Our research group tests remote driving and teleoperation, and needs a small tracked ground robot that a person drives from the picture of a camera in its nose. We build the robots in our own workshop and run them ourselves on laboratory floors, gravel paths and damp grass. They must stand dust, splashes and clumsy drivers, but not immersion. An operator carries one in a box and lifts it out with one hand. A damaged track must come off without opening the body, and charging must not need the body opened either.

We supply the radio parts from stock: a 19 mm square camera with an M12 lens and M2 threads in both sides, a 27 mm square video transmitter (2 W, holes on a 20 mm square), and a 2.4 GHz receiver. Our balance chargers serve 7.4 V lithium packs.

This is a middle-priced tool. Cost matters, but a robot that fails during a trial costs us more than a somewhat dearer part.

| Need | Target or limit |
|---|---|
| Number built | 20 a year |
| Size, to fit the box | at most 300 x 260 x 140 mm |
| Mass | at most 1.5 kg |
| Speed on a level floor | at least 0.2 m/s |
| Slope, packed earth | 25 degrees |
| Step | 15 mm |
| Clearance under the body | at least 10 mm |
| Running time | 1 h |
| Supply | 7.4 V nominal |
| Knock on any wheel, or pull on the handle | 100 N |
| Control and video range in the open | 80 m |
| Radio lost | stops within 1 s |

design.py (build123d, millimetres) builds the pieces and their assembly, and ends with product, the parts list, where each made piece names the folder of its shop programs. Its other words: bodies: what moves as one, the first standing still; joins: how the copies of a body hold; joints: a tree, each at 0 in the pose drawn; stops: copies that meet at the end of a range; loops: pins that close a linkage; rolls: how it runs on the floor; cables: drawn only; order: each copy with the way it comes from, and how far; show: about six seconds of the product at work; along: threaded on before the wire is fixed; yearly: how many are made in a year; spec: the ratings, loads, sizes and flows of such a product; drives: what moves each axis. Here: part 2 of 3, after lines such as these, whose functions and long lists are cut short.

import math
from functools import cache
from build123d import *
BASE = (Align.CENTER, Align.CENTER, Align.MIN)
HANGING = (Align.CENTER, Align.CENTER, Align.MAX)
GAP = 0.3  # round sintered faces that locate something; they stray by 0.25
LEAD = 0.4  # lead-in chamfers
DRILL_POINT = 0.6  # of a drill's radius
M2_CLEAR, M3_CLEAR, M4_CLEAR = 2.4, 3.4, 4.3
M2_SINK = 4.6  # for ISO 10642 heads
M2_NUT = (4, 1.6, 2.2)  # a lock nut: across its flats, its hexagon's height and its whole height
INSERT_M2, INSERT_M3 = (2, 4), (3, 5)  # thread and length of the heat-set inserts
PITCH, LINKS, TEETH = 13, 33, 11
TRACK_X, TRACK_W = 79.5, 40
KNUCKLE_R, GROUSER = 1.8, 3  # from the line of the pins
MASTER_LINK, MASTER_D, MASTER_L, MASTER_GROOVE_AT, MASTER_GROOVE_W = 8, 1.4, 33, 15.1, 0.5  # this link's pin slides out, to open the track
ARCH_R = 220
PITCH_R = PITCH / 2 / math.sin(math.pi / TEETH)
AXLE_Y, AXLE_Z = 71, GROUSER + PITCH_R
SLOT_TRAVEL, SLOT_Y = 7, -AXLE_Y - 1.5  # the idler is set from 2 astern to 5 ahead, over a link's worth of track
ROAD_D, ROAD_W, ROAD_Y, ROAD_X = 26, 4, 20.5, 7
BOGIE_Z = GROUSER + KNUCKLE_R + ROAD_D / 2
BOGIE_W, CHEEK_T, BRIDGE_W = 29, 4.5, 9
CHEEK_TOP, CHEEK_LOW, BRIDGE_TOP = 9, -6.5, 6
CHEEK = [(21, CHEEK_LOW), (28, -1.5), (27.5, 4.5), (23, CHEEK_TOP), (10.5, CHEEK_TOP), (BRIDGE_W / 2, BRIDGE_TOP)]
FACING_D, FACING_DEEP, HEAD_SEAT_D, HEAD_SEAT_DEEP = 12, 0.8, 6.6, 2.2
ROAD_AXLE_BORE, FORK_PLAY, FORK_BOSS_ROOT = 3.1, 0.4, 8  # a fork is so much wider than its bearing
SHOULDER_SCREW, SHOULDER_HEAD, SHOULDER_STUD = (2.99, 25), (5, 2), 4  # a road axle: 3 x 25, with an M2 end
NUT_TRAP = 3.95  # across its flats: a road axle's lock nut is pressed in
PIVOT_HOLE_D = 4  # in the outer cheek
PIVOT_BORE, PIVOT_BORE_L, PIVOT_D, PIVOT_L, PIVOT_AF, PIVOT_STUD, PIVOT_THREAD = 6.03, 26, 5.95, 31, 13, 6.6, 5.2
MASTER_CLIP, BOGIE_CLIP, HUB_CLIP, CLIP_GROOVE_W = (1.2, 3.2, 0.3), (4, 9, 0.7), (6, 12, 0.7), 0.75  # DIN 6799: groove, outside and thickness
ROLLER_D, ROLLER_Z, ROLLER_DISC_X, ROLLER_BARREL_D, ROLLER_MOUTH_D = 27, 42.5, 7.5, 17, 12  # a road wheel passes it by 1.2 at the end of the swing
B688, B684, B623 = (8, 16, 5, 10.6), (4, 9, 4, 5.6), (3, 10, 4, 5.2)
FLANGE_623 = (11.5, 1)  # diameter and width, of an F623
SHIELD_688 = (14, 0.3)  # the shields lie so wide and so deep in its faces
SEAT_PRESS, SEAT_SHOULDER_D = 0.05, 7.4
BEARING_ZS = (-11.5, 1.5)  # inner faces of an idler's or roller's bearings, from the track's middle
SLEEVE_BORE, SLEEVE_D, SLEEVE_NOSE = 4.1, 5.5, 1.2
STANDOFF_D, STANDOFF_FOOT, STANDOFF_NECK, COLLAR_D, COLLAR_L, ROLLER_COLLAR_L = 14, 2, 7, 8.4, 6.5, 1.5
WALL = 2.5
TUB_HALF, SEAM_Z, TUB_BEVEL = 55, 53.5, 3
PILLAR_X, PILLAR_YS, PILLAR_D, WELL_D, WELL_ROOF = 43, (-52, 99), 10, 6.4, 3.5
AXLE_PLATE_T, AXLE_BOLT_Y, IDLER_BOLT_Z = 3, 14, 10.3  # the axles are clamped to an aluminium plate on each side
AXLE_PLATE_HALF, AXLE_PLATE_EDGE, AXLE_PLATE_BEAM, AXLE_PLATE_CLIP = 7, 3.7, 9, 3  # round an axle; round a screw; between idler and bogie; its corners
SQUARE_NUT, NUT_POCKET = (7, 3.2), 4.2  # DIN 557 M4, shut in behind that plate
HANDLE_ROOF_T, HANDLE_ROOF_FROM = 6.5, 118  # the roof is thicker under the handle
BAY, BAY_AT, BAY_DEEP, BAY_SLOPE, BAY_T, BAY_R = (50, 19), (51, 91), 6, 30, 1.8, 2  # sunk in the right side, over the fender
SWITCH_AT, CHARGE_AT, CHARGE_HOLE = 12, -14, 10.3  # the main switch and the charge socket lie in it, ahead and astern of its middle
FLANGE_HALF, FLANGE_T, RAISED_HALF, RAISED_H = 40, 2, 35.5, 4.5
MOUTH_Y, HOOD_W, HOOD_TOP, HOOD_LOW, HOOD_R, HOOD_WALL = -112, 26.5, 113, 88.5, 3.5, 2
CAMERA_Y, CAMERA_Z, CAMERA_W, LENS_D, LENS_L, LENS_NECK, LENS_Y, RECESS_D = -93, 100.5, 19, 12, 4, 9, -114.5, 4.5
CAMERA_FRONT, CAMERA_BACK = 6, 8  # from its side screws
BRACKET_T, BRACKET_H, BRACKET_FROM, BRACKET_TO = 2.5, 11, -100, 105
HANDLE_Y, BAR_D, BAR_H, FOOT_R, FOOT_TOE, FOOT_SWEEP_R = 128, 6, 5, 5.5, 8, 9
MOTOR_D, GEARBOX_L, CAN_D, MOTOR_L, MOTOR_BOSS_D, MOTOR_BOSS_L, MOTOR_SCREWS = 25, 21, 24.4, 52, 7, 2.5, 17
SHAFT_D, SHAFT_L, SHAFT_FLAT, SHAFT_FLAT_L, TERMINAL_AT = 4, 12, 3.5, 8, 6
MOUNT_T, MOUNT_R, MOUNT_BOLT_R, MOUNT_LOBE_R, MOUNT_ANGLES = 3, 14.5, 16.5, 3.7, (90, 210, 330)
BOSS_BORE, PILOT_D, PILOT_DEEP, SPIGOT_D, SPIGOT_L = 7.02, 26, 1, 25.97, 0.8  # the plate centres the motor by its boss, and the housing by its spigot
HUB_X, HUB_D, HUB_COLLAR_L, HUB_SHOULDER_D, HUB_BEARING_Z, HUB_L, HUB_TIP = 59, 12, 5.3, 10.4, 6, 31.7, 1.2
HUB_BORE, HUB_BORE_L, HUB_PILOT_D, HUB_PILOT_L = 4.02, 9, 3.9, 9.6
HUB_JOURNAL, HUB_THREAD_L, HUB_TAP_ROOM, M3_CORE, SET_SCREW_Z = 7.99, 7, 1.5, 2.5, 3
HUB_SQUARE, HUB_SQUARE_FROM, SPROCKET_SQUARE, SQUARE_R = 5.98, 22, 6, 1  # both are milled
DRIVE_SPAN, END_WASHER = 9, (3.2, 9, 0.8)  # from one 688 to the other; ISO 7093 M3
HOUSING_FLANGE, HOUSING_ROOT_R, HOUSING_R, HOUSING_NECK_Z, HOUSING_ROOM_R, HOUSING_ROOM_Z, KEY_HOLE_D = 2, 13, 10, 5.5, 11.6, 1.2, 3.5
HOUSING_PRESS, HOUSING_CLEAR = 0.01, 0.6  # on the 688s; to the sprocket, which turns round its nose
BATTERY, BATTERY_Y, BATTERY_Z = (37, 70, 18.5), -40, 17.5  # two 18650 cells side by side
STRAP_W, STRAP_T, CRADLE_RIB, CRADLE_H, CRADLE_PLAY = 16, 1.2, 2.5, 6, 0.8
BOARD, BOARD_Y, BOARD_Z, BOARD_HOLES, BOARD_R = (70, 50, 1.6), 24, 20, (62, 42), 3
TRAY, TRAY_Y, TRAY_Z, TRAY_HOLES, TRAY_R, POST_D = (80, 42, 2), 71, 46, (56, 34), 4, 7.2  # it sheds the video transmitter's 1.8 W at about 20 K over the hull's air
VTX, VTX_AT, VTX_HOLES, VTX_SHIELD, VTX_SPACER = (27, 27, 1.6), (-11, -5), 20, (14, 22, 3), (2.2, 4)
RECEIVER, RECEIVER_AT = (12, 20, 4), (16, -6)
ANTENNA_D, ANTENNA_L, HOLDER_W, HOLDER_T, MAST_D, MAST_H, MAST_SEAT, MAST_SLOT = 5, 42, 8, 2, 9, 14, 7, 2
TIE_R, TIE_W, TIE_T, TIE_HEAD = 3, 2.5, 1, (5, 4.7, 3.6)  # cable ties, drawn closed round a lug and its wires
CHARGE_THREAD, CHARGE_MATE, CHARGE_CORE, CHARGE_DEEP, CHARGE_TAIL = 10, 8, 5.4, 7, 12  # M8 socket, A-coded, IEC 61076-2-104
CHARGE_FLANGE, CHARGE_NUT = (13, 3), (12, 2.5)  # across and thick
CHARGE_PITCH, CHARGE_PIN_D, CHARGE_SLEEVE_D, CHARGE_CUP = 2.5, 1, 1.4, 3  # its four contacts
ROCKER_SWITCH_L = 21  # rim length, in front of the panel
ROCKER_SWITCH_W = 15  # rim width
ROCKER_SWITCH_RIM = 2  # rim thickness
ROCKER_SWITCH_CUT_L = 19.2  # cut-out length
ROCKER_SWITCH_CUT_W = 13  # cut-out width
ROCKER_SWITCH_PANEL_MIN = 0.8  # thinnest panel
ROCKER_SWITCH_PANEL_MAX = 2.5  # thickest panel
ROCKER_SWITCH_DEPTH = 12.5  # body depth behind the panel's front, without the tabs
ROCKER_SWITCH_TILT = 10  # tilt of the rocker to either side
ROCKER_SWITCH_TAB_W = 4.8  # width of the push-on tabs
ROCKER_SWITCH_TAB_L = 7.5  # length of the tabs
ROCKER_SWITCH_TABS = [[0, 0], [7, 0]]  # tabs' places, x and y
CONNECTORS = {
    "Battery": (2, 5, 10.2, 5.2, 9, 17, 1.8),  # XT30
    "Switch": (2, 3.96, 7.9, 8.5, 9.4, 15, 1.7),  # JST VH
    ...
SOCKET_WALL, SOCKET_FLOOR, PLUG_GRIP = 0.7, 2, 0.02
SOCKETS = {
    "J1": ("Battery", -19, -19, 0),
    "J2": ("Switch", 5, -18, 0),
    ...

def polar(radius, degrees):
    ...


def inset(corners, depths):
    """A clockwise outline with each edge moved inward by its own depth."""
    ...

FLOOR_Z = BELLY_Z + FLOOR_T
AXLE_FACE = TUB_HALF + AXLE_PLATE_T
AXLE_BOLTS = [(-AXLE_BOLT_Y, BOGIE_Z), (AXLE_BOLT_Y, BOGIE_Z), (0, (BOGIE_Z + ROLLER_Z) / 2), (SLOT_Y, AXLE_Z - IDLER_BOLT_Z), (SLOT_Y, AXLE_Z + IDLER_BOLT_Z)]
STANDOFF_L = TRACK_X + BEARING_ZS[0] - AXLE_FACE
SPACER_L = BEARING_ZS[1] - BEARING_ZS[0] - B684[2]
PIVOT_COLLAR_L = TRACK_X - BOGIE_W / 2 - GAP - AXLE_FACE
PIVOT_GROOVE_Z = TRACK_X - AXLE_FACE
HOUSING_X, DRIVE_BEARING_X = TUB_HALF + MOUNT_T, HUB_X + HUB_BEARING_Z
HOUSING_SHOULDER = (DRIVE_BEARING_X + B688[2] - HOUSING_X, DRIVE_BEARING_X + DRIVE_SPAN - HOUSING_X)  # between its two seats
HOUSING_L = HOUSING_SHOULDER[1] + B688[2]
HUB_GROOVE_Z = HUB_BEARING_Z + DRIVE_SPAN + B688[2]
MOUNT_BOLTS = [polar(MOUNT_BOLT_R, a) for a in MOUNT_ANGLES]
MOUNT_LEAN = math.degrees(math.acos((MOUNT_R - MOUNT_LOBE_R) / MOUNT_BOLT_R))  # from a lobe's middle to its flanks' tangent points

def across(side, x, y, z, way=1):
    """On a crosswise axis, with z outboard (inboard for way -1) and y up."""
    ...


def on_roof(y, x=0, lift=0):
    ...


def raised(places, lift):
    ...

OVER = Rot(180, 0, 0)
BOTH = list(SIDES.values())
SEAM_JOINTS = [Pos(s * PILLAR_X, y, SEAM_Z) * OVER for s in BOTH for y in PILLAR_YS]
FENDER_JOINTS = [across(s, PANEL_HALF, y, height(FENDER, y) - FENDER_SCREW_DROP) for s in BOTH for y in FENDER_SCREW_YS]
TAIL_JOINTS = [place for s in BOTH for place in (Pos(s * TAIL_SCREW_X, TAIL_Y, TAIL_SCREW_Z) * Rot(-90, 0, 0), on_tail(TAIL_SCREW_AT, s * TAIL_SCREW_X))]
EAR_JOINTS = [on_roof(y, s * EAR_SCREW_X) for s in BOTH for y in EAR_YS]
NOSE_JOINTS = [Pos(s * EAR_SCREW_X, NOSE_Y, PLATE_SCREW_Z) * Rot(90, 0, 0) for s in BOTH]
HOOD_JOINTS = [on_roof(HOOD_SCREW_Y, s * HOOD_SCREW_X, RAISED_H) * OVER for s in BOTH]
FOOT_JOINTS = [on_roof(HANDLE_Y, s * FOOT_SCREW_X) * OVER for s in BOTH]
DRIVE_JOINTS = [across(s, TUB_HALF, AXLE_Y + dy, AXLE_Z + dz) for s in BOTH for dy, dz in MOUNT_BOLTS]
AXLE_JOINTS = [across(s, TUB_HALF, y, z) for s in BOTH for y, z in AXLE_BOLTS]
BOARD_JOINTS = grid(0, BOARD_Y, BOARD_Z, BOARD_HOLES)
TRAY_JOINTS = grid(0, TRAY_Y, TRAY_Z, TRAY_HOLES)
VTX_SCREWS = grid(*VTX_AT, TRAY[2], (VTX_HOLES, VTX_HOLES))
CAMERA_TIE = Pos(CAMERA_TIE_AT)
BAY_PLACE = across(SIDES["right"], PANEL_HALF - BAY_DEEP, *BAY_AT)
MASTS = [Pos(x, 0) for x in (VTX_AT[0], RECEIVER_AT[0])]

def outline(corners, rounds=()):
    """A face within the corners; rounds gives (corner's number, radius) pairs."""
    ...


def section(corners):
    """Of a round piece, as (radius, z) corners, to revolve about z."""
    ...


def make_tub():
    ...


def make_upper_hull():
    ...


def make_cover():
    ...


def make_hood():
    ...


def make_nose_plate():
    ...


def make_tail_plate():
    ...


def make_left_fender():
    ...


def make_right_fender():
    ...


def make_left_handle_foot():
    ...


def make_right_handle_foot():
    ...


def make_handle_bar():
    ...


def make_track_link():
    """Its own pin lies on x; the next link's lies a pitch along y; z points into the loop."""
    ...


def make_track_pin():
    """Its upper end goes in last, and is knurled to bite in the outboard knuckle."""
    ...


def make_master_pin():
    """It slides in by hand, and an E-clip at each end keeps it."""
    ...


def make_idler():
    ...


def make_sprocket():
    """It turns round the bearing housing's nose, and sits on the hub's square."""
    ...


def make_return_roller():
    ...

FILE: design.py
def make_road_wheel():
    """Its bearing's flange stops it toward the middle cheek, and the outer cheek the other way."""
    with BuildPart() as wheel:
        Cylinder(ROAD_D / 2, ROAD_W)
        with Locations((0, 0, ROAD_W / 2)):
            CounterBoreHole((B623[1] - SEAT_PRESS) / 2, (FLANGE_623[0] + GAP) / 2, FLANGE_623[1])  # F623 seat
        chamfer(wheel.edges().filter_by(GeomType.CIRCLE).group_by(SortBy.RADIUS)[0].sort_by(Axis.Z)[-1], GAP)
    return wheel.part


def make_bogie():
    cheek = outline(CHEEK + [(-x, y) for x, y in CHEEK[::-1]])
    axles = [(e * ROAD_Y, 0) for e in (1, -1)]
    with BuildPart() as bogie:
        for z in (-BOGIE_W / 2, -CHEEK_T / 2, BOGIE_W / 2 - CHEEK_T):
            extrude(Plane.XY.offset(z) * cheek, amount=CHEEK_T)
        with Locations((0, (BRIDGE_TOP + CHEEK_LOW) / 2)):
            Box(BRIDGE_W, BRIDGE_TOP - CHEEK_LOW, BOGIE_W)
        fork = (B623[2] + FORK_PLAY) / 2
        for root, tip, way in ((CHEEK_T / 2, ROAD_X - fork, Rot()), (BOGIE_W / 2 - CHEEK_T, ROAD_X + fork, OVER)):
            with Locations(*[Pos(x, 0) * side * Pos(0, 0, root) * way for x, _ in axles for side in (Rot(), OVER)]):  # cones that lead the bearings in, and touch only their inner rings
                Cone(FORK_BOSS_ROOT / 2, B623[3] / 2, abs(tip - root), align=BASE)
        with Locations(*[(x, 0, BOGIE_W / 2) for x, _ in axles]):
            Hole(FACING_D / 2, FACING_DEEP)
            CounterBoreHole(ROAD_AXLE_BORE / 2, HEAD_SEAT_D / 2, HEAD_SEAT_DEEP, BOGIE_W)
        with BuildSketch(Plane.XY.offset(-BOGIE_W / 2)):  # traps for the M2 lock nuts
            with Locations(*axles):
                RegularPolygon(NUT_TRAP / 2, 6, major_radius=False)
        extrude(amount=HEAD_SEAT_DEEP, mode=Mode.SUBTRACT)
        chamfer([edge for mouth in bogie.faces().sort_by(Axis.Z)[0].inner_wires() for edge in mouth.edges()], LEAD)
        with Locations((0, 0, BOGIE_W / 2)):
            CounterSinkHole(PIVOT_HOLE_D / 2, PIVOT_HOLE_D / 2 + LEAD, BOGIE_W, 90)
        r = PIVOT_BORE / 2
        pivot_bore = [(0, 0), (r + LEAD, 0), (r, LEAD), (r, PIVOT_BORE_L), (0, PIVOT_BORE_L + r * DRILL_POINT)]
        revolve(Pos(0, 0, -BOGIE_W / 2) * section(pivot_bore), Axis.Z, mode=Mode.SUBTRACT)
        with BuildSketch():  # the E-clip goes in from below
            with Locations((0, CHEEK_LOW)):
                SlotCenterToCenter(-2 * CHEEK_LOW, BOGIE_CLIP[1] + 2 * GAP, rotation=90)
        extrude(amount=BOGIE_CLIP[2] / 2 + GAP, both=True, mode=Mode.SUBTRACT)
    return bogie.part


def make_bogie_pin():
    groove = (PIVOT_GROOVE_Z - CLIP_GROOVE_W / 2, PIVOT_GROOVE_Z + CLIP_GROOVE_W / 2)
    r = PIVOT_D / 2
    with BuildPart() as pin:
        with BuildSketch():
            RegularPolygon(PIVOT_AF / 2, 6, major_radius=False)
        extrude(amount=PIVOT_COLLAR_L)
        stud = [(0, -PIVOT_STUD), (2 - LEAD, -PIVOT_STUD), (2, LEAD - PIVOT_STUD), (2, 0), (r, 0)]  # M4
        journal = [(r, groove[0]), (BOGIE_CLIP[0] / 2, groove[0]), (BOGIE_CLIP[0] / 2, groove[1]), (r, groove[1]), (r, PIVOT_L - LEAD), (r - LEAD, PIVOT_L), (0, PIVOT_L)]
        revolve(section(stud + journal), Axis.Z)
    return pin.part


def axle_plate_outline():
    """A head round the idler's slot, a beam, and a post for bogie and roller; as (y, z), clockwise."""
    half, edge, clip = AXLE_PLATE_HALF, AXLE_PLATE_EDGE, AXLE_PLATE_CLIP
    front, rear = SLOT_Y - SLOT_TRAVEL / 2 - half, SLOT_Y + SLOT_TRAVEL / 2 + half
    low, high, foot, top = AXLE_Z - IDLER_BOLT_Z - edge, AXLE_Z + IDLER_BOLT_Z + edge, AXLE_BOLT_Y + edge, ROLLER_Z + half
    beam = low + AXLE_PLATE_BEAM
    head = [(front + 2 * clip, low), (front, low + 2 * clip), (front, high - 2 * clip), (front + 2 * clip, high), (rear - 2 * clip, high), (rear, high - 2 * clip), (rear, beam + 2 * clip), (rear + 2 * clip, beam)]
    post = [(half - clip, top), (half, top - clip), (half, beam + 2 * clip), (half + clip, beam + clip), (foot - clip, beam + clip), (foot, beam)]
    return head + [(-y, z) for y, z in post[::-1]] + post + [(foot, low + clip), (foot - clip, low)]


def make_axle_plate():
    """It serves both sides"""
    with BuildPart() as plate:
        with BuildSketch():
            add(outline(axle_plate_outline()))
            with Locations(*AXLE_BOLTS):
                Circle(M3_CLEAR / 2, mode=Mode.SUBTRACT)
            with Locations((0, BOGIE_Z), (0, ROLLER_Z)):
                Circle(M4_CLEAR / 2, mode=Mode.SUBTRACT)
            with Locations((SLOT_Y, AXLE_Z)):
                SlotCenterToCenter(SLOT_TRAVEL, M4_CLEAR, mode=Mode.SUBTRACT)
        extrude(amount=AXLE_PLATE_T)
    return plate.part


# Outside contours (radius, z) of the turned sleeves
STANDOFF = [(STANDOFF_D / 2, 0), (STANDOFF_D / 2, STANDOFF_FOOT), (STANDOFF_NECK / 2, STANDOFF_L - 2 * SLEEVE_NOSE), (SLEEVE_D / 2, STANDOFF_L - SLEEVE_NOSE), (SLEEVE_D / 2, STANDOFF_L)]
SPACER = [(SLEEVE_D / 2, 0), (SLEEVE_D / 2, SPACER_L)]
ROLLER_COLLAR = [(SLEEVE_D / 2, 0), (SLEEVE_D / 2, ROLLER_COLLAR_L)]
COLLAR = [(COLLAR_D / 2, 0), (COLLAR_D / 2, COLLAR_L - 2 * SLEEVE_NOSE), (SLEEVE_D / 2, COLLAR_L - SLEEVE_NOSE), (SLEEVE_D / 2, COLLAR_L)]


def sleeve(contour):
    with BuildPart() as turned:
        revolve(section([(SLEEVE_BORE / 2, 0), *contour, (SLEEVE_BORE / 2, contour[-1][1])]), Axis.Z)
    return turned.part


def make_axle_standoff():
    return sleeve(STANDOFF)


def make_bearing_spacer():
    return sleeve(SPACER)


def make_idler_collar():
    return sleeve(COLLAR)


def make_roller_collar():
    return sleeve(ROLLER_COLLAR)


# ---------------------------------------------------------------- drives

HUB = [(HUB_D / 2 - LEAD, 0), (HUB_D / 2, LEAD), (HUB_D / 2, HUB_COLLAR_L - LEAD), (HUB_SHOULDER_D / 2, HUB_COLLAR_L), (HUB_SHOULDER_D / 2, HUB_BEARING_Z), (HUB_JOURNAL / 2, HUB_BEARING_Z), (HUB_JOURNAL / 2, HUB_L - HUB_TIP), (HUB_JOURNAL / 2 - HUB_TIP, HUB_L)]


def make_drive_hub():
    """Its collar and an E-clip hold it in the two bearings, so that no load of the wheel reaches the gearbox."""
    drilled = HUB_L - HUB_THREAD_L - HUB_TAP_ROOM
    tapped = [(1.5, HUB_L), (1.5, HUB_L - HUB_THREAD_L), (M3_CORE / 2, HUB_L - HUB_THREAD_L), (M3_CORE / 2, drilled), (0, drilled - M3_CORE / 2 * DRILL_POINT)]  # M3
    bore = [(0, HUB_PILOT_L + HUB_PILOT_D / 2 * DRILL_POINT), (HUB_PILOT_D / 2, HUB_PILOT_L), (HUB_PILOT_D / 2, HUB_BORE_L), (HUB_BORE / 2, HUB_BORE_L), (HUB_BORE / 2, LEAD), (HUB_BORE / 2 + LEAD, 0)]
    with BuildPart() as hub:
        revolve(section(HUB + tapped + bore), Axis.Z)
        with Locations((0, 0, HUB_GROOVE_Z)):
            add(make_ring(HUB_CLIP[0], HUB_D, CLIP_GROOVE_W), mode=Mode.SUBTRACT)
        with BuildSketch(Plane.XY.offset(HUB_SQUARE_FROM)):
            Circle(HUB_D / 2)
            RectangleRounded(HUB_SQUARE, HUB_SQUARE, SQUARE_R, mode=Mode.SUBTRACT)
        extrude(amount=HUB_L, mode=Mode.SUBTRACT)
        with Locations(Pos(0, 0, SET_SCREW_Z) * Rot(-90, 0, 0)):
            Cylinder(1.5, HUB_D, align=BASE, mode=Mode.SUBTRACT)  # M3
    return hub.part


def mount_outline():
    """Three lobes round the motor."""
    with BuildSketch(mode=Mode.PRIVATE) as face:
        with BuildLine():
            for angle, bolt in zip(MOUNT_ANGLES, MOUNT_BOLTS):
                lobe = CenterArc(bolt, MOUNT_LOBE_R, angle - MOUNT_LEAN, 2 * MOUNT_LEAN)
                Line(polar(MOUNT_R, angle - MOUNT_LEAN), lobe @ 0)
                Line(lobe @ 1, polar(MOUNT_R, angle + MOUNT_LEAN))
                CenterArc((0, 0), MOUNT_R, angle + MOUNT_LEAN, 120 - 2 * MOUNT_LEAN)
        make_face()
        with Locations(*MOUNT_BOLTS):
            Circle(M3_CLEAR / 2, mode=Mode.SUBTRACT)
    return face.sketch


def make_motor_plate():
    with BuildPart() as plate:
        extrude(mount_outline(), amount=MOUNT_T, dir=(0, 0, 1))
        with Locations((0, 0, MOUNT_T)):
            CounterBoreHole(BOSS_BORE / 2, PILOT_D / 2, PILOT_DEEP)
        with GridLocations(MOTOR_SCREWS, 0, 2, 1):
            Hole(M3_CLEAR / 2)
    return plate.part


# The housing's contours (radius, z), from the flange outward
HOUSING_SEAT, HOUSING_MOUTH = (B688[1] - HOUSING_PRESS) / 2, HOUSING_SHOULDER[0] - B688[2]
HOUSING = [(HOUSING_ROOT_R, HOUSING_FLANGE), (HOUSING_R, HOUSING_NECK_Z), (HOUSING_R, HOUSING_L - LEAD), (HOUSING_R - LEAD, HOUSING_L)]
HOUSING_ROOM = [(HOUSING_ROOM_R, -SPIGOT_L), (HOUSING_ROOM_R, HOUSING_ROOM_Z), (HOUSING_SEAT + GAP, HOUSING_NECK_Z - 1), (HOUSING_SEAT, HOUSING_MOUTH)]
HOUSING_BORE = [(HOUSING_SEAT, HOUSING_SHOULDER[0]), *[(SHIELD_688[0] / 2, z) for z in HOUSING_SHOULDER], (HOUSING_SEAT, HOUSING_SHOULDER[1]), (HOUSING_SEAT, HOUSING_L - GAP), (HOUSING_SEAT + GAP, HOUSING_L)]


def make_bearing_housing():
    """A 688 goes in from each end, against the shoulder between them."""
    with BuildPart() as housing:
        extrude(mount_outline(), amount=HOUSING_FLANGE, dir=(0, 0, 1))
        revolve(section([(0, HOUSING_FLANGE), *HOUSING, (0, HOUSING_L)]), Axis.Z)
        Cylinder(SPIGOT_D / 2, SPIGOT_L, align=HANGING)
        revolve(section([(0, -SPIGOT_L), *HOUSING_ROOM, *HOUSING_BORE, (0, HOUSING_L)]), Axis.Z, mode=Mode.SUBTRACT)
        with Locations(Pos(0, 0, HUB_X + SET_SCREW_Z - HOUSING_X) * Rot(0, 90, 0)):  # the set screw goes in here
            Cylinder(KEY_HOLE_D / 2, MOUNT_R, align=BASE, mode=Mode.SUBTRACT)
    return housing.part


def make_gearmotor():
    with BuildPart() as motor:
        Cylinder(MOTOR_D / 2, GEARBOX_L, align=HANGING)
        Cylinder(CAN_D / 2, MOTOR_L, align=HANGING)
        chamfer(motor.edges().sort_by(Axis.Z)[0], 1)
        Cylinder(MOTOR_BOSS_D / 2, MOTOR_BOSS_L, align=BASE)
        Hole(SHAFT_D / 2 + 0.03, 6)
        with GridLocations(MOTOR_SCREWS, 0, 2, 1):
            Hole(1.5, 5)
        with Locations(*[(e * TERMINAL_AT, e * TERMINAL_AT, -MOTOR_L) for e in (1, -1)]):
            Box(0.5, 2, 2, align=HANGING)
    return motor.part


def make_motor_shaft():
    with BuildPart() as shaft:
        with Locations((0, 0, SHAFT_L)):
            Cylinder(SHAFT_D / 2, SHAFT_L + 5.9, align=HANGING)
        with Locations((0, SHAFT_FLAT - SHAFT_D / 2, SHAFT_L - SHAFT_FLAT_L)):
            Box(SHAFT_D, SHAFT_D, SHAFT_L, align=(Align.CENTER, Align.MIN, Align.MIN), mode=Mode.SUBTRACT)
    return shaft.part


# ---------------------------------------------------------------- electrics


def make_control_board():
    with BuildPart() as board:
        with BuildSketch():
            RectangleRounded(*BOARD[:2], BOARD_R)
            with GridLocations(*BOARD_HOLES, 2, 2):
                Circle(1.6, mode=Mode.SUBTRACT)
            for kind, x, y, turn in SOCKETS.values():
                poles, pitch, *_, hole = CONNECTORS[kind]
                with Locations(Pos(x, y) * Rot(0, 0, turn)), GridLocations(pitch, 0, poles, 1):
                    Circle(hole / 2, mode=Mode.SUBTRACT)
        extrude(amount=BOARD[2])
    return board.part


def make_radio_tray():
    """It is the video transmitter's heat sink."""
    with BuildPart() as tray:
        with BuildSketch():
            RectangleRounded(*TRAY[:2], TRAY_R)
            with GridLocations(*TRAY_HOLES, 2, 2):
                Circle(M3_CLEAR / 2, mode=Mode.SUBTRACT)
        extrude(amount=TRAY[2])
        with Locations(*VTX_SCREWS):
            Hole(1)  # M2
    return tray.part


def make_antenna_holder():
    """It lies under the tray's two rear screws."""
    with BuildPart() as holder:
        with BuildSketch():
            SlotCenterToCenter(TRAY_HOLES[0], HOLDER_W)
            with GridLocations(TRAY_HOLES[0], 0, 2, 1):
                Circle(M3_CLEAR / 2, mode=Mode.SUBTRACT)
        extrude(amount=HOLDER_T)
        with Locations(*MASTS):  # sockets for the antennas, slit for their leads
            Cylinder(MAST_D / 2, MAST_H, align=BASE)
        with Locations(*raised(MASTS, HOLDER_T)):
            Box(MAST_SLOT, MAST_D, MAST_H, align=(Align.CENTER, Align.MAX, Align.MIN), mode=Mode.SUBTRACT)
        with Locations(*raised(MASTS, MAST_H)):
            CounterBoreHole(1.5, (ANTENNA_D + GAP) / 2, MAST_H - MAST_SEAT, MAST_H - HOLDER_T)
    return holder.part


def make_battery():
    with BuildPart() as pack:
        with BuildSketch(Plane.XZ):
            RectangleRounded(BATTERY[0], BATTERY[2], 7, align=(Align.CENTER, Align.MIN))
        extrude(amount=BATTERY[1] / 2, both=True)
    return pack.part


def make_battery_strap():
    low = FLOOR_Z + GAP + STRAP_T - BATTERY_Z
    loop = [(-BATTERY[0] / 2, low), (-BATTERY[0] / 2, BATTERY[2]), (BATTERY[0] / 2, BATTERY[2]), (BATTERY[0] / 2, low)]
    with BuildPart() as strap:
        extrude(Plane.XZ * outline(inset(loop, [-STRAP_T] * 4), [(0, STRAP_T), (1, 7 + STRAP_T), (2, 7 + STRAP_T), (3, STRAP_T)]), amount=STRAP_W / 2, both=True)
        extrude(Plane.XZ * outline(loop, [(1, 7), (2, 7)]), amount=STRAP_W, both=True, mode=Mode.SUBTRACT)
    return strap.part


def make_cable_tie():
    corner = (Align.MAX, Align.MAX)
    with BuildPart() as tie:
        with BuildSketch(Plane.XZ):
            Circle(TIE_R + TIE_T)
            Rectangle(TIE_R + TIE_T, TIE_R + TIE_T, align=corner)
            Circle(TIE_R, mode=Mode.SUBTRACT)
            Rectangle(TIE_R, TIE_R, align=corner, mode=Mode.SUBTRACT)
        extrude(amount=TIE_W / 2, both=True)
        with Locations((-TIE_R - TIE_T / 2, 0, -TIE_R)):
            Box(*TIE_HEAD, align=HANGING)
    return tie.part


def make_camera():
    """It looks along z, from its side threads."""
    front = CAMERA_Y - LENS_Y
    with BuildPart() as camera:
        with Locations((0, 0, -CAMERA_BACK)):
            Box(CAMERA_W, CAMERA_W, CAMERA_FRONT + CAMERA_BACK, align=BASE)
        chamfer(camera.edges().filter_by(Axis.Z), 2)
        neck = [(6, front - 2 * LENS_L), (LENS_NECK / 2, front - 1.5 * LENS_L), (LENS_NECK / 2, front - LENS_L)]
        barrel = [(0, 0), (8, 0), (8, CAMERA_FRONT + 3), (7, CAMERA_FRONT + 5), (6, CAMERA_FRONT + 5), *neck, (LENS_D / 2, front - LENS_L), (LENS_D / 2, front), (0, front)]  # M12 lens
        revolve(section(barrel), Axis.Z)
        with Locations(*[across(s, CAMERA_W / 2, 0, 0) for s in BOTH]):
            Hole(1, 3)
    return camera.part


def make_video_transmitter():
    with BuildPart() as module:
        with BuildSketch():
            RectangleRounded(*VTX[:2], 3)
            with GridLocations(VTX_HOLES, VTX_HOLES, 2, 2):
                Circle(M2_CLEAR / 2, mode=Mode.SUBTRACT)
        extrude(amount=VTX[2])
        Box(*VTX_SHIELD, align=HANGING)  # shield and heat spreader: it lies on the tray, on thermal paste
    return module.part


def make_receiver():
    with BuildPart() as module:
        Box(*RECEIVER, align=BASE)
        fillet(module.edges().filter_by(Axis.Y), 1)
    return module.part


def make_antenna():
    with BuildPart() as antenna:
        Cylinder(ANTENNA_D / 2, ANTENNA_L, align=BASE)
        fillet(antenna.edges().sort_by(Axis.Z)[-1], 2)
    return antenna.part


def make_rocker_switch_housing():
    with BuildPart() as housing:
        with Locations((0, 0, ROCKER_SWITCH_RIM / 2)):
            Box(ROCKER_SWITCH_L, ROCKER_SWITCH_W, ROCKER_SWITCH_RIM)
        fillet(housing.edges().filter_by(Axis.Z), 1)
        chamfer(housing.faces().sort_by(Axis.Z)[-1].edges(), 0.5)
        with Locations((0, 0, -ROCKER_SWITCH_DEPTH / 2)):
            Box(ROCKER_SWITCH_CUT_L - 0.3, ROCKER_SWITCH_CUT_W - 0.3, ROCKER_SWITCH_DEPTH)
        with BuildSketch(Plane.XZ):  # snap wedges at both ends; their slopes take every panel thickness
            end = ROCKER_SWITCH_CUT_L / 2 - 0.2
            Polygon((end, -ROCKER_SWITCH_PANEL_MIN), (end + 0.75, -ROCKER_SWITCH_PANEL_MAX - 0.4), (end, -ROCKER_SWITCH_DEPTH * 0.65), align=None)
            mirror(about=Plane.YZ)
        extrude(amount=ROCKER_SWITCH_CUT_W * 0.22, both=True)
        with Locations((0, 0, -2.5 - ROCKER_SWITCH_L / 10)):  # well for the rocker
            Box(ROCKER_SWITCH_CUT_L - 2.3, ROCKER_SWITCH_CUT_W - 1.7, ROCKER_SWITCH_L, align=(Align.CENTER, Align.CENTER, Align.MIN), mode=Mode.SUBTRACT)
        with Locations(Location((0, 0, ROCKER_SWITCH_RIM / 2), (90, 0, 0))):
            Cylinder(0.65, ROCKER_SWITCH_CUT_W - 0.8, mode=Mode.SUBTRACT)  # the rocker's pivots snap in here
        with Locations(*[(x, y, -ROCKER_SWITCH_DEPTH - ROCKER_SWITCH_TAB_L / 2) for x, y in ROCKER_SWITCH_TABS]):
            Box(0.8, ROCKER_SWITCH_TAB_W, ROCKER_SWITCH_TAB_L)
        with Locations(*[Location((x, y, -ROCKER_SWITCH_DEPTH - ROCKER_SWITCH_TAB_L * 0.6), (0, 90, 0)) for x, y in ROCKER_SWITCH_TABS]):
            Cylinder(ROCKER_SWITCH_TAB_W / 7, 2, mode=Mode.SUBTRACT)
    return housing.part


def make_rocker_switch_rocker():
    r, slope = ROCKER_SWITCH_CUT_L / 2 - 1.3, math.tan(math.radians(ROCKER_SWITCH_TILT))
    top = ROCKER_SWITCH_RIM / 2 + 0.3  # height of the V's bottom above the pivot
    with BuildPart() as level:
        with BuildSketch(Plane.XZ):
            Circle(r)
            Polygon((0, top), (r, top + r * slope), (r, -2), (-r, -2), (-r, top + r * slope), align=None, mode=Mode.INTERSECT)
        extrude(amount=ROCKER_SWITCH_CUT_W / 2 - 1, both=True)
        with Locations(Location((0, 0, 0), (90, 0, 0))):
            Cylinder(0.6, ROCKER_SWITCH_CUT_W - 0.9)
        with BuildSketch(Plane(Location((0.55 * r, 0, top + 0.55 * r * slope), (0, -ROCKER_SWITCH_TILT, 0)))):
            Rectangle(r * 0.4, 0.6)  # I: on
        extrude(amount=-0.2, mode=Mode.SUBTRACT)
        with BuildSketch(Plane(Location((-0.55 * r, 0, top + 0.55 * r * slope), (0, ROCKER_SWITCH_TILT, 0)))):
            Circle(r * 0.2)  # O: off
            Circle(r * 0.2 - 0.5, mode=Mode.SUBTRACT)
        extrude(amount=-0.2, mode=Mode.SUBTRACT)
    with BuildPart() as rocker:
        with Locations(Location((0, 0, ROCKER_SWITCH_RIM / 2), (0, -ROCKER_SWITCH_TILT, 0))):
            add(level.part)
    return rocker.part


def make_charge_port_shell():
    with BuildPart() as shell:
        Cylinder(CHARGE_THREAD / 2, CHARGE_TAIL, align=HANGING)
        Cylinder(CHARGE_FLANGE[0] / 2, CHARGE_FLANGE[1], align=BASE)
        chamfer(shell.edges().sort_by(Axis.Z)[-1], LEAD)
        Hole(CHARGE_MATE / 2)
    return shell.part


def make_charge_port_insert():
    with BuildPart() as insert:
        with Locations((0, 0, -CHARGE_TAIL)):
            Cylinder(CHARGE_MATE / 2, CHARGE_TAIL + CHARGE_FLANGE[1] - CHARGE_DEEP, align=BASE)
            Cylinder(CHARGE_CORE / 2, CHARGE_TAIL + CHARGE_FLANGE[1] - LEAD, align=BASE)
            with GridLocations(CHARGE_PITCH, CHARGE_PITCH, 2, 2):  # solder cups
                Cylinder(CHARGE_SLEEVE_D / 2, CHARGE_CUP, align=HANGING)
        with Locations((0, 0, CHARGE_FLANGE[1])), GridLocations(CHARGE_PITCH, CHARGE_PITCH, 2, 2):  # the live contacts lie sunk in it
            Hole(CHARGE_PIN_D / 2, CHARGE_DEEP)
    return insert.part


def make_charge_port_nut():
    with BuildPart() as nut:
        with BuildSketch():
            RegularPolygon(CHARGE_NUT[0] / 2, 6, major_radius=False)
            Circle(CHARGE_THREAD / 2, mode=Mode.SUBTRACT)
        extrude(amount=CHARGE_NUT[1])
    return nut.part


def plug_face(kind, grip=0):
    """Where plug and socket mate; one corner is cut off as the key."""
    length, width = CONNECTORS[kind][2:4]
    x, y = length / 2 - SOCKET_WALL + grip, width / 2 - SOCKET_WALL + grip
    return Plane.XY.offset(SOCKET_FLOOR) * outline([(-x, -y), (x, -y), (x, y - 1), (x - 1, y), (-x, y)])


def make_socket(kind):
    length, width, high = CONNECTORS[kind][2:5]
    with BuildPart() as socket:
        Box(length, width, high, align=BASE)
        extrude(plug_face(kind), amount=high, mode=Mode.SUBTRACT)
    return socket.part


def make_plug(kind):
    length, width, high, mated = CONNECTORS[kind][2:6]
    with BuildPart() as plug:
        extrude(plug_face(kind, PLUG_GRIP), amount=mated - SOCKET_FLOOR)
        with Locations((0, 0, mated)):
            Box(length, width, mated - high - 1, align=HANGING)
    return plug.part


# ---------------------------------------------------------------- standard parts


def hex_socket(top, across_flats, depth):
    with BuildSketch(Plane.XY.offset(top), mode=Mode.PRIVATE) as key:
        RegularPolygon(across_flats / 2, 6, major_radius=False)
    extrude(key.sketch, amount=-depth, mode=Mode.SUBTRACT)


def make_button_screw(d, length):
    head, high, key = {3: (5.7, 1.65, 2), 4: (7.6, 2.2, 2.5)}[d]
    with BuildPart() as screw:
        with BuildSketch(Plane.XZ):
            with BuildLine():
                Polyline((0.75 * key, high), (0, high), (0, -length), (d / 2, -length), (d / 2, 0), (head / 2, 0), (head / 2, 0.15 * high))
                RadiusArc((head / 2, 0.15 * high), (0.75 * key, high), -head / 2)
            make_face()
        revolve(axis=Axis.Z)
        hex_socket(high, key, 0.6 * high)
    return screw.part


def make_cap_screw(d, length):
    head, key = {2: (3.8, 1.5)}[d]
    with BuildPart() as screw:
        Cylinder(head / 2, d, align=BASE)
        Cylinder(d / 2, length, align=HANGING)
        hex_socket(d, key, 0.55 * d)
    return screw.part


def make_countersunk_screw(length):
    with BuildPart() as screw:
        revolve(section([(0, 0), (2.24, 0), (1, -1.24), (1, -length), (0, -length)]), Axis.Z)
        hex_socket(0, 1.3, 0.8)
    return screw.part


def make_set_screw():
    with BuildPart() as screw:
        Cylinder(1.5, 4, align=HANGING)
        chamfer(screw.edges().sort_by(Axis.Z)[0], 0.35)
        hex_socket(0, 1.5, 1.5)
    return screw.part

def make_shoulder_screw():
    with BuildPart() as screw:
        Cylinder(SHOULDER_HEAD[0] / 2, SHOULDER_HEAD[1], align=BASE)
        Cylinder(SHOULDER_SCREW[0] / 2, SHOULDER_SCREW[1], align=HANGING)
        chamfer(screw.edges().sort_by(Axis.Z)[0], 0.1)
        Cylinder(1, SHOULDER_SCREW[1] + SHOULDER_STUD, align=HANGING)  # M2
        hex_socket(SHOULDER_HEAD[1], 2, 1.2)
    return screw.part


def make_lock_nut():
    flats, body, high = M2_NUT
    with BuildPart() as nut:
        with BuildSketch():
            RegularPolygon(flats / 2, 6, major_radius=False)
        extrude(amount=body)
        Cylinder(flats / 2 - 0.2, high, align=BASE)
        Hole(1)
    return nut.part


def make_square_nut():
    with BuildPart() as nut:
        Box(SQUARE_NUT[0], *SQUARE_NUT, align=BASE)
        Hole(2)
    return nut.part


def make_ring(bore, outside, width, align=BASE):
    with BuildPart() as ring:
        Cylinder(outside / 2, width, align=align)
        Hole(bore / 2)
    return ring.part


def make_insert(size):
    return make_ring(size[0], size[0] + 1, size[1], HANGING)


def make_inner_ring(size):
    return make_ring(size[0], size[3], size[2])


def make_outer_ring(size):
    return make_ring(size[3] + 0.4, size[1], size[2])


def make_shielded_ring():
    with BuildPart() as ring:
        add(make_outer_ring(B688))
        with Locations(Pos(0, 0, B688[2]), OVER):
            Hole(SHIELD_688[0] / 2, SHIELD_688[1])
    return ring.part


def make_flanged_ring():
    with BuildPart() as ring:
        add(make_outer_ring(B623))
        with Locations((0, 0, B623[2])):
            add(make_ring(B623[1], *FLANGE_623, HANGING))
    return ring.part


def make_e_clip(size):
    groove, outside, _ = size
    with BuildPart() as clip:
        add(make_ring(*size))
        Box(outside, 0.85 * groove, outside, align=(Align.MIN, Align.CENTER, Align.CENTER), mode=Mode.SUBTRACT)
    return clip.part


# ---------------------------------------------------------------- the track's course


def course(circles):
    """A belt round circles (y, z, radius): its point at any length from where it meets the first circle, and the angle at which it meets it."""
    normals = []
    for (y0, z0, r0), (y1, z1, r1) in zip(circles, circles[1:] + circles[:1]):
        normals.append(math.atan2(z1 - z0, y1 - y0) - math.acos((r0 - r1) / math.hypot(y1 - y0, z1 - z0)))

    def on(circle, angle):
        return circle[0] + circle[2] * math.cos(angle), circle[1] + circle[2] * math.sin(angle)

    def point(length):
        while True:
            for k, circle in enumerate(circles):
                arc = (normals[k] - normals[k - 1]) % math.tau * circle[2]
                if length <= arc:
                    return on(circle, normals[k - 1] + length / circle[2])
                a, b = on(circle, normals[k]), on(circles[(k + 1) % len(circles)], normals[k])
                share = (length - arc) / math.dist(a, b)
                if share <= 1:
                    return a[0] + share * (b[0] - a[0]), a[1] + share * (b[1] - a[1])
                length -= arc + math.dist(a, b)

    return point, normals[-1]


@cache
def pins(phase=0, sag=0):
    """The pins of one track, from the first on the sprocket, after phase of a pitch. With sag, the slack hangs under the bogie."""
    low, high = ROLLER_Z + ROLLER_D / 2, ROLLER_Z + ROLLER_D / 2 + 6
    for _ in range(30):  # the top run rises until the loop closes
        crown, radius = (low + high) / 2, ROLLER_D / 2 + KNUCKLE_R if sag else ARCH_R
        hanging = [(e * ROAD_Y, BOGIE_Z - sag, ROAD_D / 2 + KNUCKLE_R) for e in (-1, 1)] if sag else []
        point, start = course([(AXLE_Y, AXLE_Z, PITCH_R), (0, crown - radius, radius), (-AXLE_Y, AXLE_Z, PITCH_R), *hanging])
        length = (math.tau * (phase + 0.5) / TEETH - math.pi / 2 - start + 1e-9) % math.tau * PITCH_R
        found = [point(length)]
        for _ in range(LINKS):
            length += PITCH
            for _ in range(4):
                length += PITCH - math.dist(point(length), found[-1])
            found.append(point(length))
        low, high = (crown, high) if found[-1][0] > found[0][0] else (low, crown)
    return found[:-1]


def link_angles(travel=0, sag=0):
    """Each link's slope once the track has run so many pitches."""
    whole = math.floor(travel + 0.5)
    ring = pins(travel - whole, sag)
    ring = ring[whole:] + ring[:whole]
    return [math.degrees(math.atan2(b[1] - a[1], b[0] - a[0])) for a, b in zip(ring, ring[1:] + ring[:1])]


def folds(travel=0, sag=0):
    """How far each link is folded inward from the one before it; the first, from the sprocket that carries it."""
    angles = link_angles(travel, sag)
    return [(b - a + 180) % 360 - 180 for a, b in zip([travel * 360 / TEETH] + angles, angles)]


# ---------------------------------------------------------------- places


def at_drive(x, way=1):
    return [across(s, x, AXLE_Y, AXLE_Z, way) for s in BOTH]


def at_idler(x, way=1):
    return [across(s, x, -AXLE_Y, AXLE_Z, way) for s in BOTH]


def at_roller(x, way=1):
    return [across(s, x, 0, ROLLER_Z, way) for s in BOTH]


def at_pivot(x, way=1):
    return [across(s, x, 0, BOGIE_Z, way) for s in BOTH]


def at_road(x, way=1):
    return [across(s, x, e * ROAD_Y, BOGIE_Z, way) for s in BOTH for e in (-1, 1)]


def at_sockets(kind):
    return [Pos(x, BOARD_Y + y, BOARD_Z + BOARD[2]) * Rot(0, 0, turn) for k, x, y, turn in SOCKETS.values() if k == kind]


LINK_PLACES = [Pos(s * TRACK_X, *pin) * Rot(angle, 0, 0) for s in BOTH for pin, angle in zip(pins(), link_angles())]
ROAD_PLACES = [axle * turn * Pos(0, 0, -ROAD_X) for axle in at_road(TRACK_X) for turn in (OVER, Rot())]
AXLE_BEARINGS = [axle * Pos(0, 0, z) for axle in at_idler(TRACK_X) + at_roller(TRACK_X) for z in BEARING_ZS]
PIN_PLACES = [place * Rot(0, math.copysign(90, place.position.X), 0) for place in LINK_PLACES]
MASTER_PINS = PIN_PLACES[MASTER_LINK::LINKS]
MASTER_CLIPS = [across(s, TRACK_X + e * (MASTER_GROOVE_AT + MASTER_GROOVE_W), *pins()[MASTER_LINK], -e) * Rot(0, 0, -90) for s in BOTH for e in (1, -1)]
AXLE_PLATES = [Plane.YZ.offset(x).location for x in (TUB_HALF, -AXLE_FACE)]
AXLE_NUTS = at_idler(TUB_HALF, -1) + at_roller(TUB_HALF, -1) + at_pivot(TUB_HALF, -1)
DRIVE_BEARINGS = [place * Pos(0, 0, z) for place in at_drive(DRIVE_BEARING_X) for z in (0, DRIVE_SPAN)]
SHAFT_PLACES = [place * Rot(0, 0, -90) for place in at_drive(TUB_HALF)]  # with the flat toward the housing's key hole
HUB_PLACES = raised(SHAFT_PLACES, HUB_X - TUB_HALF)
ROAD_AXLE_X = TRACK_X + BOGIE_W / 2 - HEAD_SEAT_DEEP
COLLAR_X = TRACK_X + BEARING_ZS[1] + B684[2]
MOTOR_SCREW_PLACES = [face * Pos(e * MOTOR_SCREWS / 2, 0) for face in at_drive(HOUSING_X - PILOT_DEEP) for e in (1, -1)]
SET_SCREW_PLACES = [hub * Pos(0, SHAFT_FLAT - SHAFT_D / 2 + 4, SET_SCREW_Z) * Rot(-90, 0, 0) for hub in HUB_PLACES]
CAMERA_PLACE = Pos(0, CAMERA_Y, CAMERA_Z) * Rot(90, 0, 0)
CAMERA_SCREWS = [across(s, HOOD_W / 2, CAMERA_Y, CAMERA_Z) for s in BOTH]
SWITCH_PLACE, CHARGE_PLACE = BAY_PLACE * Pos(SWITCH_AT, 0), BAY_PLACE * Pos(CHARGE_AT, 0)
CHARGE_NUT_PLACE = CHARGE_PLACE * Pos(0, 0, -BAY_T) * OVER
TRAY_PLACE = Pos(0, TRAY_Y, TRAY_Z)
HOLDER_PLACE = TRAY_PLACE * Pos(0, TRAY_HOLES[1] / 2, TRAY[2])
TRAY_SCREWS = [place * Pos(0, 0, TRAY[2] + HOLDER_T * (place.position.Y > TRAY_Y)) for place in TRAY_JOINTS]
VTX_JOINTS = [TRAY_PLACE * screw for screw in VTX_SCREWS]
VTX_PLACE = TRAY_PLACE * Pos(*VTX_AT, TRAY[2] + VTX_SHIELD[2])
RECEIVER_PLACE = TRAY_PLACE * Pos(*RECEIVER_AT, TRAY[2])
ANTENNA_PLACES = [HOLDER_PLACE * mast for mast in raised(MASTS, MAST_SEAT)]
TUB_INSERTS = DRIVE_JOINTS + AXLE_JOINTS + BOARD_JOINTS + TRAY_JOINTS
HULL_INSERTS = SEAM_JOINTS + FENDER_JOINTS + TAIL_JOINTS
SINK = M2_SINK / 2 - 2.24  # a countersunk head lies so far under the face


def each(piece, places):
    return [place * piece for place in places]


if __name__ == "__main__":
    assembly = Compound(children=[
        make_tub(),  # Tub-1
        make_upper_hull(),  # Upper hull-1
        make_cover(),  # Cover-1
        make_hood(),  # Hood-1
        make_nose_plate(),  # Nose plate-1
        make_tail_plate(),  # Tail plate-1
        make_left_fender(),  # Left fender-1
        make_right_fender(),  # Right fender-1
        on_roof(HANDLE_Y) * make_left_handle_foot(),  # Left handle foot-1
        on_roof(HANDLE_Y) * make_right_handle_foot(),  # Right handle foot-1
        on_roof(HANDLE_Y, lift=BAR_H) * Rot(0, 90, 0) * make_handle_bar(),  # Handle bar-1
        *each(make_track_link(), LINK_PLACES),  # Track link
        *each(make_track_pin(), [place for k, place in enumerate(PIN_PLACES) if k % LINKS != MASTER_LINK]),  # Track pin
        *each(make_master_pin(), MASTER_PINS),  # Master pin
        *each(make_sprocket(), at_drive(TRACK_X)),  # Sprocket
        *each(make_idler(), at_idler(TRACK_X)),  # Idler
        *each(make_return_roller(), at_roller(TRACK_X)),  # Return roller
        *each(make_bogie(), at_pivot(TRACK_X)),  # Bogie
        *each(make_road_wheel(), ROAD_PLACES),  # Road wheel
        *each(make_bogie_pin(), at_pivot(AXLE_FACE)),  # Bogie pin
        *each(make_axle_standoff(), at_idler(AXLE_FACE) + at_roller(AXLE_FACE)),  # Axle standoff
        *each(make_bearing_spacer(), raised(AXLE_BEARINGS[::2], B684[2])),  # Bearing spacer
        *each(make_idler_collar(), at_idler(COLLAR_X + COLLAR_L, -1)),  # Idler collar
        *each(make_roller_collar(), at_roller(COLLAR_X)),  # Roller collar
        *each(make_axle_plate(), AXLE_PLATES),  # Axle plate
        *each(make_drive_hub(), HUB_PLACES),  # Drive hub
        *each(make_motor_plate(), at_drive(TUB_HALF)),  # Motor plate
        *each(make_bearing_housing(), at_drive(HOUSING_X)),  # Bearing housing
        TRAY_PLACE * make_radio_tray(),  # Radio tray-1
        HOLDER_PLACE * make_antenna_holder(),  # Antenna holder-1
        Pos(0, BOARD_Y, BOARD_Z) * make_control_board(),  # Control board-1
        *each(make_gearmotor(), at_drive(TUB_HALF)),  # Gearmotor
        *each(make_motor_shaft(), SHAFT_PLACES),  # Motor shaft
        Pos(0, BATTERY_Y, BATTERY_Z) * make_battery(),  # Battery-1
        Pos(0, BATTERY_Y, BATTERY_Z) * make_battery_strap(),  # Battery strap-1
        CAMERA_TIE * make_cable_tie(),  # Cable tie-1
        CAMERA_PLACE * make_camera(),  # Camera-1
        VTX_PLACE * make_video_transmitter(),  # Video transmitter-1
        RECEIVER_PLACE * make_receiver(),  # Receiver-1
        ANTENNA_PLACES[0] * make_antenna(),  # Video antenna-1
        ANTENNA_PLACES[1] * make_antenna(),  # Control antenna-1
        SWITCH_PLACE * make_rocker_switch_housing(),  # Switch housing-1
        SWITCH_PLACE * make_rocker_switch_rocker(),  # Switch rocker-1
        CHARGE_PLACE * make_charge_port_shell(),  # Charge port shell-1
        CHARGE_PLACE * make_charge_port_insert(),  # Charge port insert-1
        CHARGE_NUT_PLACE * make_charge_port_nut(),  # Charge port nut-1
        *each(make_socket("Battery"), at_sockets("Battery")),  # Battery socket
        *each(make_socket("Switch"), at_sockets("Switch")),  # Switch socket
        *each(make_socket("Motor"), at_sockets("Motor")),  # Motor socket
        *each(make_socket("Signal"), at_sockets("Signal")),  # Signal socket
        *each(make_socket("Video"), at_sockets("Video")),  # Video socket
        *each(make_socket("Balance"), at_sockets("Balance")),  # Balance socket
        *each(make_socket("Charge"), at_sockets("Charge")),  # Charge socket
        *each(make_plug("Battery"), at_sockets("Battery")),  # Battery plug
        *each(make_plug("Switch"), at_sockets("Switch")),  # Switch plug
        *each(make_plug("Motor"), at_sockets("Motor")),  # Motor plug
        *each(make_plug("Signal"), at_sockets("Signal")),  # Signal plug
        *each(make_plug("Video"), at_sockets("Video")),  # Video plug
        *each(make_plug("Balance"), at_sockets("Balance")),  # Balance plug
        *each(make_plug("Charge"), at_sockets("Charge")),  # Charge plug
        *each(make_inner_ring(B688), DRIVE_BEARINGS),  # Drive bearing inner
        *each(make_shielded_ring(), DRIVE_BEARINGS),  # Drive bearing outer
        *each(make_inner_ring(B684), AXLE_BEARINGS),  # Axle bearing inner
        *each(make_outer_ring(B684), AXLE_BEARINGS),  # Axle bearing outer
        *each(make_inner_ring(B623), raised(ROAD_PLACES, -B623[2] / 2)),  # Road bearing inner
        *each(make_flanged_ring(), raised(ROAD_PLACES, -B623[2] / 2)),  # Road bearing outer
        *each(make_e_clip(BOGIE_CLIP), [place * Rot(0, 0, 90) for place in at_pivot(TRACK_X - BOGIE_CLIP[2] / 2)]),  # Bogie clip
        *each(make_e_clip(HUB_CLIP), [place * Rot(0, 0, -90) for place in at_drive(HUB_X + HUB_GROOVE_Z + CLIP_GROOVE_W - HUB_CLIP[2])]),  # Hub clip
        *each(make_e_clip(MASTER_CLIP), MASTER_CLIPS),  # Master clip
        *each(make_ring(*END_WASHER), at_drive(HUB_X + HUB_L)),  # Sprocket washer
        *each(make_button_screw(3, 6), at_drive(HUB_X + HUB_L + END_WASHER[2])),  # Sprocket screw
        *each(make_button_screw(4, 40), at_idler(COLLAR_X + COLLAR_L)),  # Idler screw
        *each(make_button_screw(4, 35), at_roller(COLLAR_X + ROLLER_COLLAR_L)),  # Roller screw
        *each(make_square_nut(), AXLE_NUTS),  # Axle nut
        *each(make_button_screw(3, 8), raised(AXLE_JOINTS, AXLE_PLATE_T)),  # Axle plate screw
        *each(make_shoulder_screw(), at_road(ROAD_AXLE_X)),  # Road axle screw
        *each(make_lock_nut(), at_road(ROAD_AXLE_X - SHOULDER_SCREW[1], -1)),  # Road axle nut
        *each(make_set_screw(), SET_SCREW_PLACES),  # Set screw
        *each(make_button_screw(3, 6), MOTOR_SCREW_PLACES),  # Motor screw
        *each(make_button_screw(3, 10), raised(DRIVE_JOINTS, MOUNT_T + HOUSING_FLANGE)),  # Housing screw
        *each(make_button_screw(3, 6), raised(BOARD_JOINTS, BOARD[2])),  # Board screw
        *each(make_button_screw(3, 8), TRAY_SCREWS),  # Tray screw
        *each(make_button_screw(3, 8), raised(SEAM_JOINTS, WELL_ROOF)),  # Hull screw
        *each(make_button_screw(3, 8), raised(FENDER_JOINTS, BRACKET_T)),  # Fender screw
        *each(make_button_screw(3, 8), raised(TAIL_JOINTS, WALL)),  # Tail screw
        *each(make_button_screw(3, 14), raised(FOOT_JOINTS, HANDLE_ROOF_T)),  # Foot screw
        *each(make_countersunk_screw(6), raised(EAR_JOINTS, FLANGE_T - SINK)),  # Cover screw
        *each(make_countersunk_screw(8), raised(NOSE_JOINTS, RAISED_H - SINK)),  # Nose screw
        *each(make_cap_screw(2, 6), raised(HOOD_JOINTS, RAISED_H - FLANGE_T)),  # Hood screw
        *each(make_cap_screw(2, 6), CAMERA_SCREWS),  # Camera screw
        *each(make_cap_screw(2, 8), raised(VTX_JOINTS, VTX_SHIELD[2] + VTX[2])),  # Transmitter screw
        *each(make_ring(*VTX_SPACER, VTX_SHIELD[2]), VTX_JOINTS),  # Transmitter spacer
        *each(make_insert(INSERT_M3), TUB_INSERTS),  # Tub insert
        *each(make_insert(INSERT_M3), HULL_INSERTS),  # Hull insert
        *each(make_insert(INSERT_M2), EAR_JOINTS + NOSE_JOINTS),  # Cover insert
        *each(make_insert(INSERT_M2), HOOD_JOINTS),  # Hood insert
    ])


# ---------------------------------------------------------------- product


def named(piece, count, first=1):
    return [f"{piece}-{k}" for k in range(first, first + count)]


def made(piece, material, finish):
    return piece, {"folder": piece.lower().replace(" ", "_"), "material": material, "finish": finish}


def unit(name, material, finish, grams, **more):
    return {"bought": name, "material": material, "finish": finish, "grams": grams, **more}


def thread(d, start, end, male=False):
    return {"male": male, "d": d, "pitch": {2: 0.4, 3: 0.5, 4: 0.7, 8: 1, 10: 0.75}[d], "from": start, "to": end}


def axis_of(place):
    return [round(v, 6) for v in Plane(place).z_dir]


def put(copies, way, travel=30):
    return {"put": [copies] if isinstance(copies, str) else copies, "from": list(way), "travel": travel}


def drive_in(copies, places, travel=15):
    """Screws, nuts and inserts, each along its own axis."""
    return [put(copy, axis_of(place), travel) for copy, place in zip(copies, places)]


def group(name, steps, way, travel):
    return [{"group": name, "steps": steps}, put("@" + name, way, travel)]


def rings(bearing, n):
    return [f"{bearing} bearing inner-{n}", f"{bearing} bearing outer-{n}"]


def hinge(name, on, place, **more):
    return {"name": name, "type": "hinge", "on": on, "moves": name, "at": list(place.position), "axis": [1, 0, 0], **more}


def track_pose(side, travel=0, sag=0):
    return {f"{side} link {k + 1}": round(now - drawn, 3) for k, (now, drawn) in enumerate(zip(folds(travel, sag), folds()))}


STRIDE = 4  # pitches that a pin travels in the sprocket's grip
GREY, UP, DOWN = "#8c8c8c plastic", (0, 0, 1), (0, 0, -1)
MOTOR = "gear motor 25 mm, 6 V, 47:1, 120 rpm, 0.2 N m, stall 0.63 N m at 2 A, with suppression capacitor"
ROAD_BEARING = "flanged ball bearing F623ZZ, 3 x 10 x 4, flange 11.5 x 1"
SWITCH = "rectangular rocker switch 21 x 15, cut-out 19.2 x 13, 1-pole, 10 A"
CHARGE_PORT = "M8 panel socket, A-coded, 4 poles, 30 V, 3 A"
SERIES = {"Battery": "XT30, 15 A", "Switch": "JST VH 2-pole, 10 A", "Motor": "JST XH 2-pole, 3 A", "Signal": "JST XH 3-pole, 3 A", "Video": "JST XH 4-pole, 3 A", "Balance": "JST PH 2-pole, 2 A", "Charge": "JST PH 4-pole, 2 A"}
STANDARD = {
    "BEARING 688": ["Drive bearing inner", "Drive bearing outer"],
    "BEARING 684": ["Axle bearing inner", "Axle bearing outer"],
    "DIN6799 4": ["Bogie clip"],
    "DIN6799 6": ["Hub clip"],
    "ISO7380 M4x40": ["Idler screw"],
    "ISO7380 M4x35": ["Roller screw"],
    "ISO7380 M3x6": ["Motor screw", "Board screw", "Sprocket screw"],
    "ISO7380 M3x8": ["Axle plate screw", "Hull screw", "Fender screw", "Tail screw", "Tray screw"],
    "ISO7380 M3x10": ["Housing screw"],
    "ISO7380 M3x14": ["Foot screw"],
    "ISO4026 M3x4": ["Set screw"],
    "ISO10642 M2x6": ["Cover screw"],
    "ISO10642 M2x8": ["Nose screw"],
    "ISO4762 M2x6": ["Hood screw", "Camera screw"],
    "ISO4762 M2x8": ["Transmitter screw"],
    "ISO10511 M2": ["Road axle nut"],
    "INSERT M3x5": ["Tub insert", "Hull insert"],
    "INSERT M2x4": ["Cover insert", "Hood insert"],
}
SINTERED = ["Tub", "Upper hull", "Cover", "Hood", "Tail plate", "Left fender", "Right fender", "Antenna holder", "Left handle foot", "Right handle foot", "Sprocket", "Idler", "Return roller", "Bogie", "Road wheel"]
pieces = {
    **dict(made(piece, "PA12", GREY) for piece in SINTERED),
    **dict(made(piece, "aluminium 7075-T6", "aluminium") for piece in ("Axle standoff", "Bearing spacer", "Idler collar", "Roller collar")),
    **dict(made(piece, "aluminium 6061-T6", "aluminium") for piece in ("Motor plate", "Bearing housing", "Axle plate")),
    **dict([made("Radio tray", "aluminium 6061-T6", "black anodised aluminium"), made("Master pin", "stainless steel 304", "stainless steel")]),
    **dict(made(piece, "stainless steel 303", "stainless steel") for piece in ("Drive hub", "Bogie pin")),
    **dict([made("Track link", "acetal (POM)", GREY), made("Track pin", "stainless steel 304", "stainless steel")]),  # the acetal is a UV-stabilised grade
    **dict([made("Nose plate", "PETG", GREY), made("Handle bar", "aluminium 6061-T6", "#8c8c8c paint"), made("Control board", "FR4", "green")]),
    **{piece: {"bought": size, **({"finish": "stainless steel"} if "screw" in piece else {})} for size, names in STANDARD.items() for piece in names},
    "Gearmotor": unit(MOTOR, "steel", "zinc steel", 86, threads=[thread(3, [e * MOTOR_SCREWS / 2, 0, 0], [e * MOTOR_SCREWS / 2, 0, -5]) for e in (1, -1)]),
    "Motor shaft": unit(MOTOR, "steel", "steel", 2),
    "Battery": unit("lithium-ion battery pack 2S 18650, 7.4 V, 2.6 Ah, 10 A, with protection board, balance lead and thermistor", "lithium cells", "blue plastic", 105),
    "Battery strap": unit("hook-and-loop strap 16 x 200", "fabric", "black fabric", 3),
    "Camera": unit("FPV camera 19 mm, M12 lens, brass M2 side threads, 5 V 0.6 W", "ABS", "#6e6e6e plastic", 9, threads=[thread(2, [s * CAMERA_W / 2, 0, 0], [s * (CAMERA_W / 2 - 3), 0, 0]) for s in BOTH]),
    "Video transmitter": unit("video transmitter module 5.8 GHz, 25 to 200 mW, 6 to 26 V 2 W, holes 20 x 20", "FR4", "black plastic", 7),
    "Receiver": unit("radio receiver module 2.4 GHz, serial output, 5 V 0.5 W, on foam tape", "FR4", "black plastic", 2),
    "Video antenna": unit("sleeve dipole antenna 5.8 GHz with U.FL lead", "ABS", "black plastic", 2),
    "Control antenna": unit("stub antenna 2.4 GHz with U.FL lead", "ABS", "black plastic", 2),
    "Switch housing": unit(SWITCH, "pa66", "black plastic", 3),
    "Switch rocker": unit(SWITCH, "pa66", "black plastic", 1),
    "Charge port shell": unit(CHARGE_PORT, "brass", "nickel", 5, threads=[thread(CHARGE_THREAD, [0, 0, -CHARGE_TAIL], [0, 0, 0], male=True), thread(CHARGE_MATE, [0, 0, CHARGE_FLANGE[1]], [0, 0, CHARGE_FLANGE[1] - CHARGE_DEEP])]),
    "Charge port insert": unit(CHARGE_PORT, "pa66", "black plastic", 1.3),
    "Charge port nut": unit("panel nut M10 x 0.75", "brass", "nickel", 1, threads=[thread(CHARGE_THREAD, [0, 0, 0], [0, 0, CHARGE_NUT[1]])]),
    "Axle nut": unit("square nut DIN557 M4", "steel", "zinc steel", 0.9, threads=[thread(4, [0, 0, 0], [0, 0, SQUARE_NUT[1]])]),
    "Road axle screw": unit("shoulder screw 3 x 25, M2", "stainless steel", "stainless steel", 1.7, threads=[thread(2, [0, 0, -SHOULDER_SCREW[1] - SHOULDER_STUD], [0, 0, -SHOULDER_SCREW[1]], male=True)]),
    "Master clip": unit("E-clip DIN6799 1.2", "spring steel", "stainless steel", 0.01),
    "Sprocket washer": unit("large washer ISO7093 M3, 9 x 0.8", "steel", "zinc steel", 0.35),
    "Transmitter spacer": unit("round spacer M2 x 3, bore 2.2, outside 4, nylon", "pa66", "natural white nylon", 0.03),
    "Road bearing inner": unit(ROAD_BEARING, "steel", "steel", 0.5),
    "Road bearing outer": unit(ROAD_BEARING, "steel", "steel", 1.3),
    "Cable tie": unit("cable tie 2.5 x 100, nylon, 80 N", "pa66", "natural white nylon", 0.3, flexible=True),
    **{f"{kind} {half}": unit(f"{half} {series}", "pa66", "yellow plastic" if kind == "Battery" else "white plastic", 0.8) for kind, series in SERIES.items() for half in ("socket", "plug")},
}
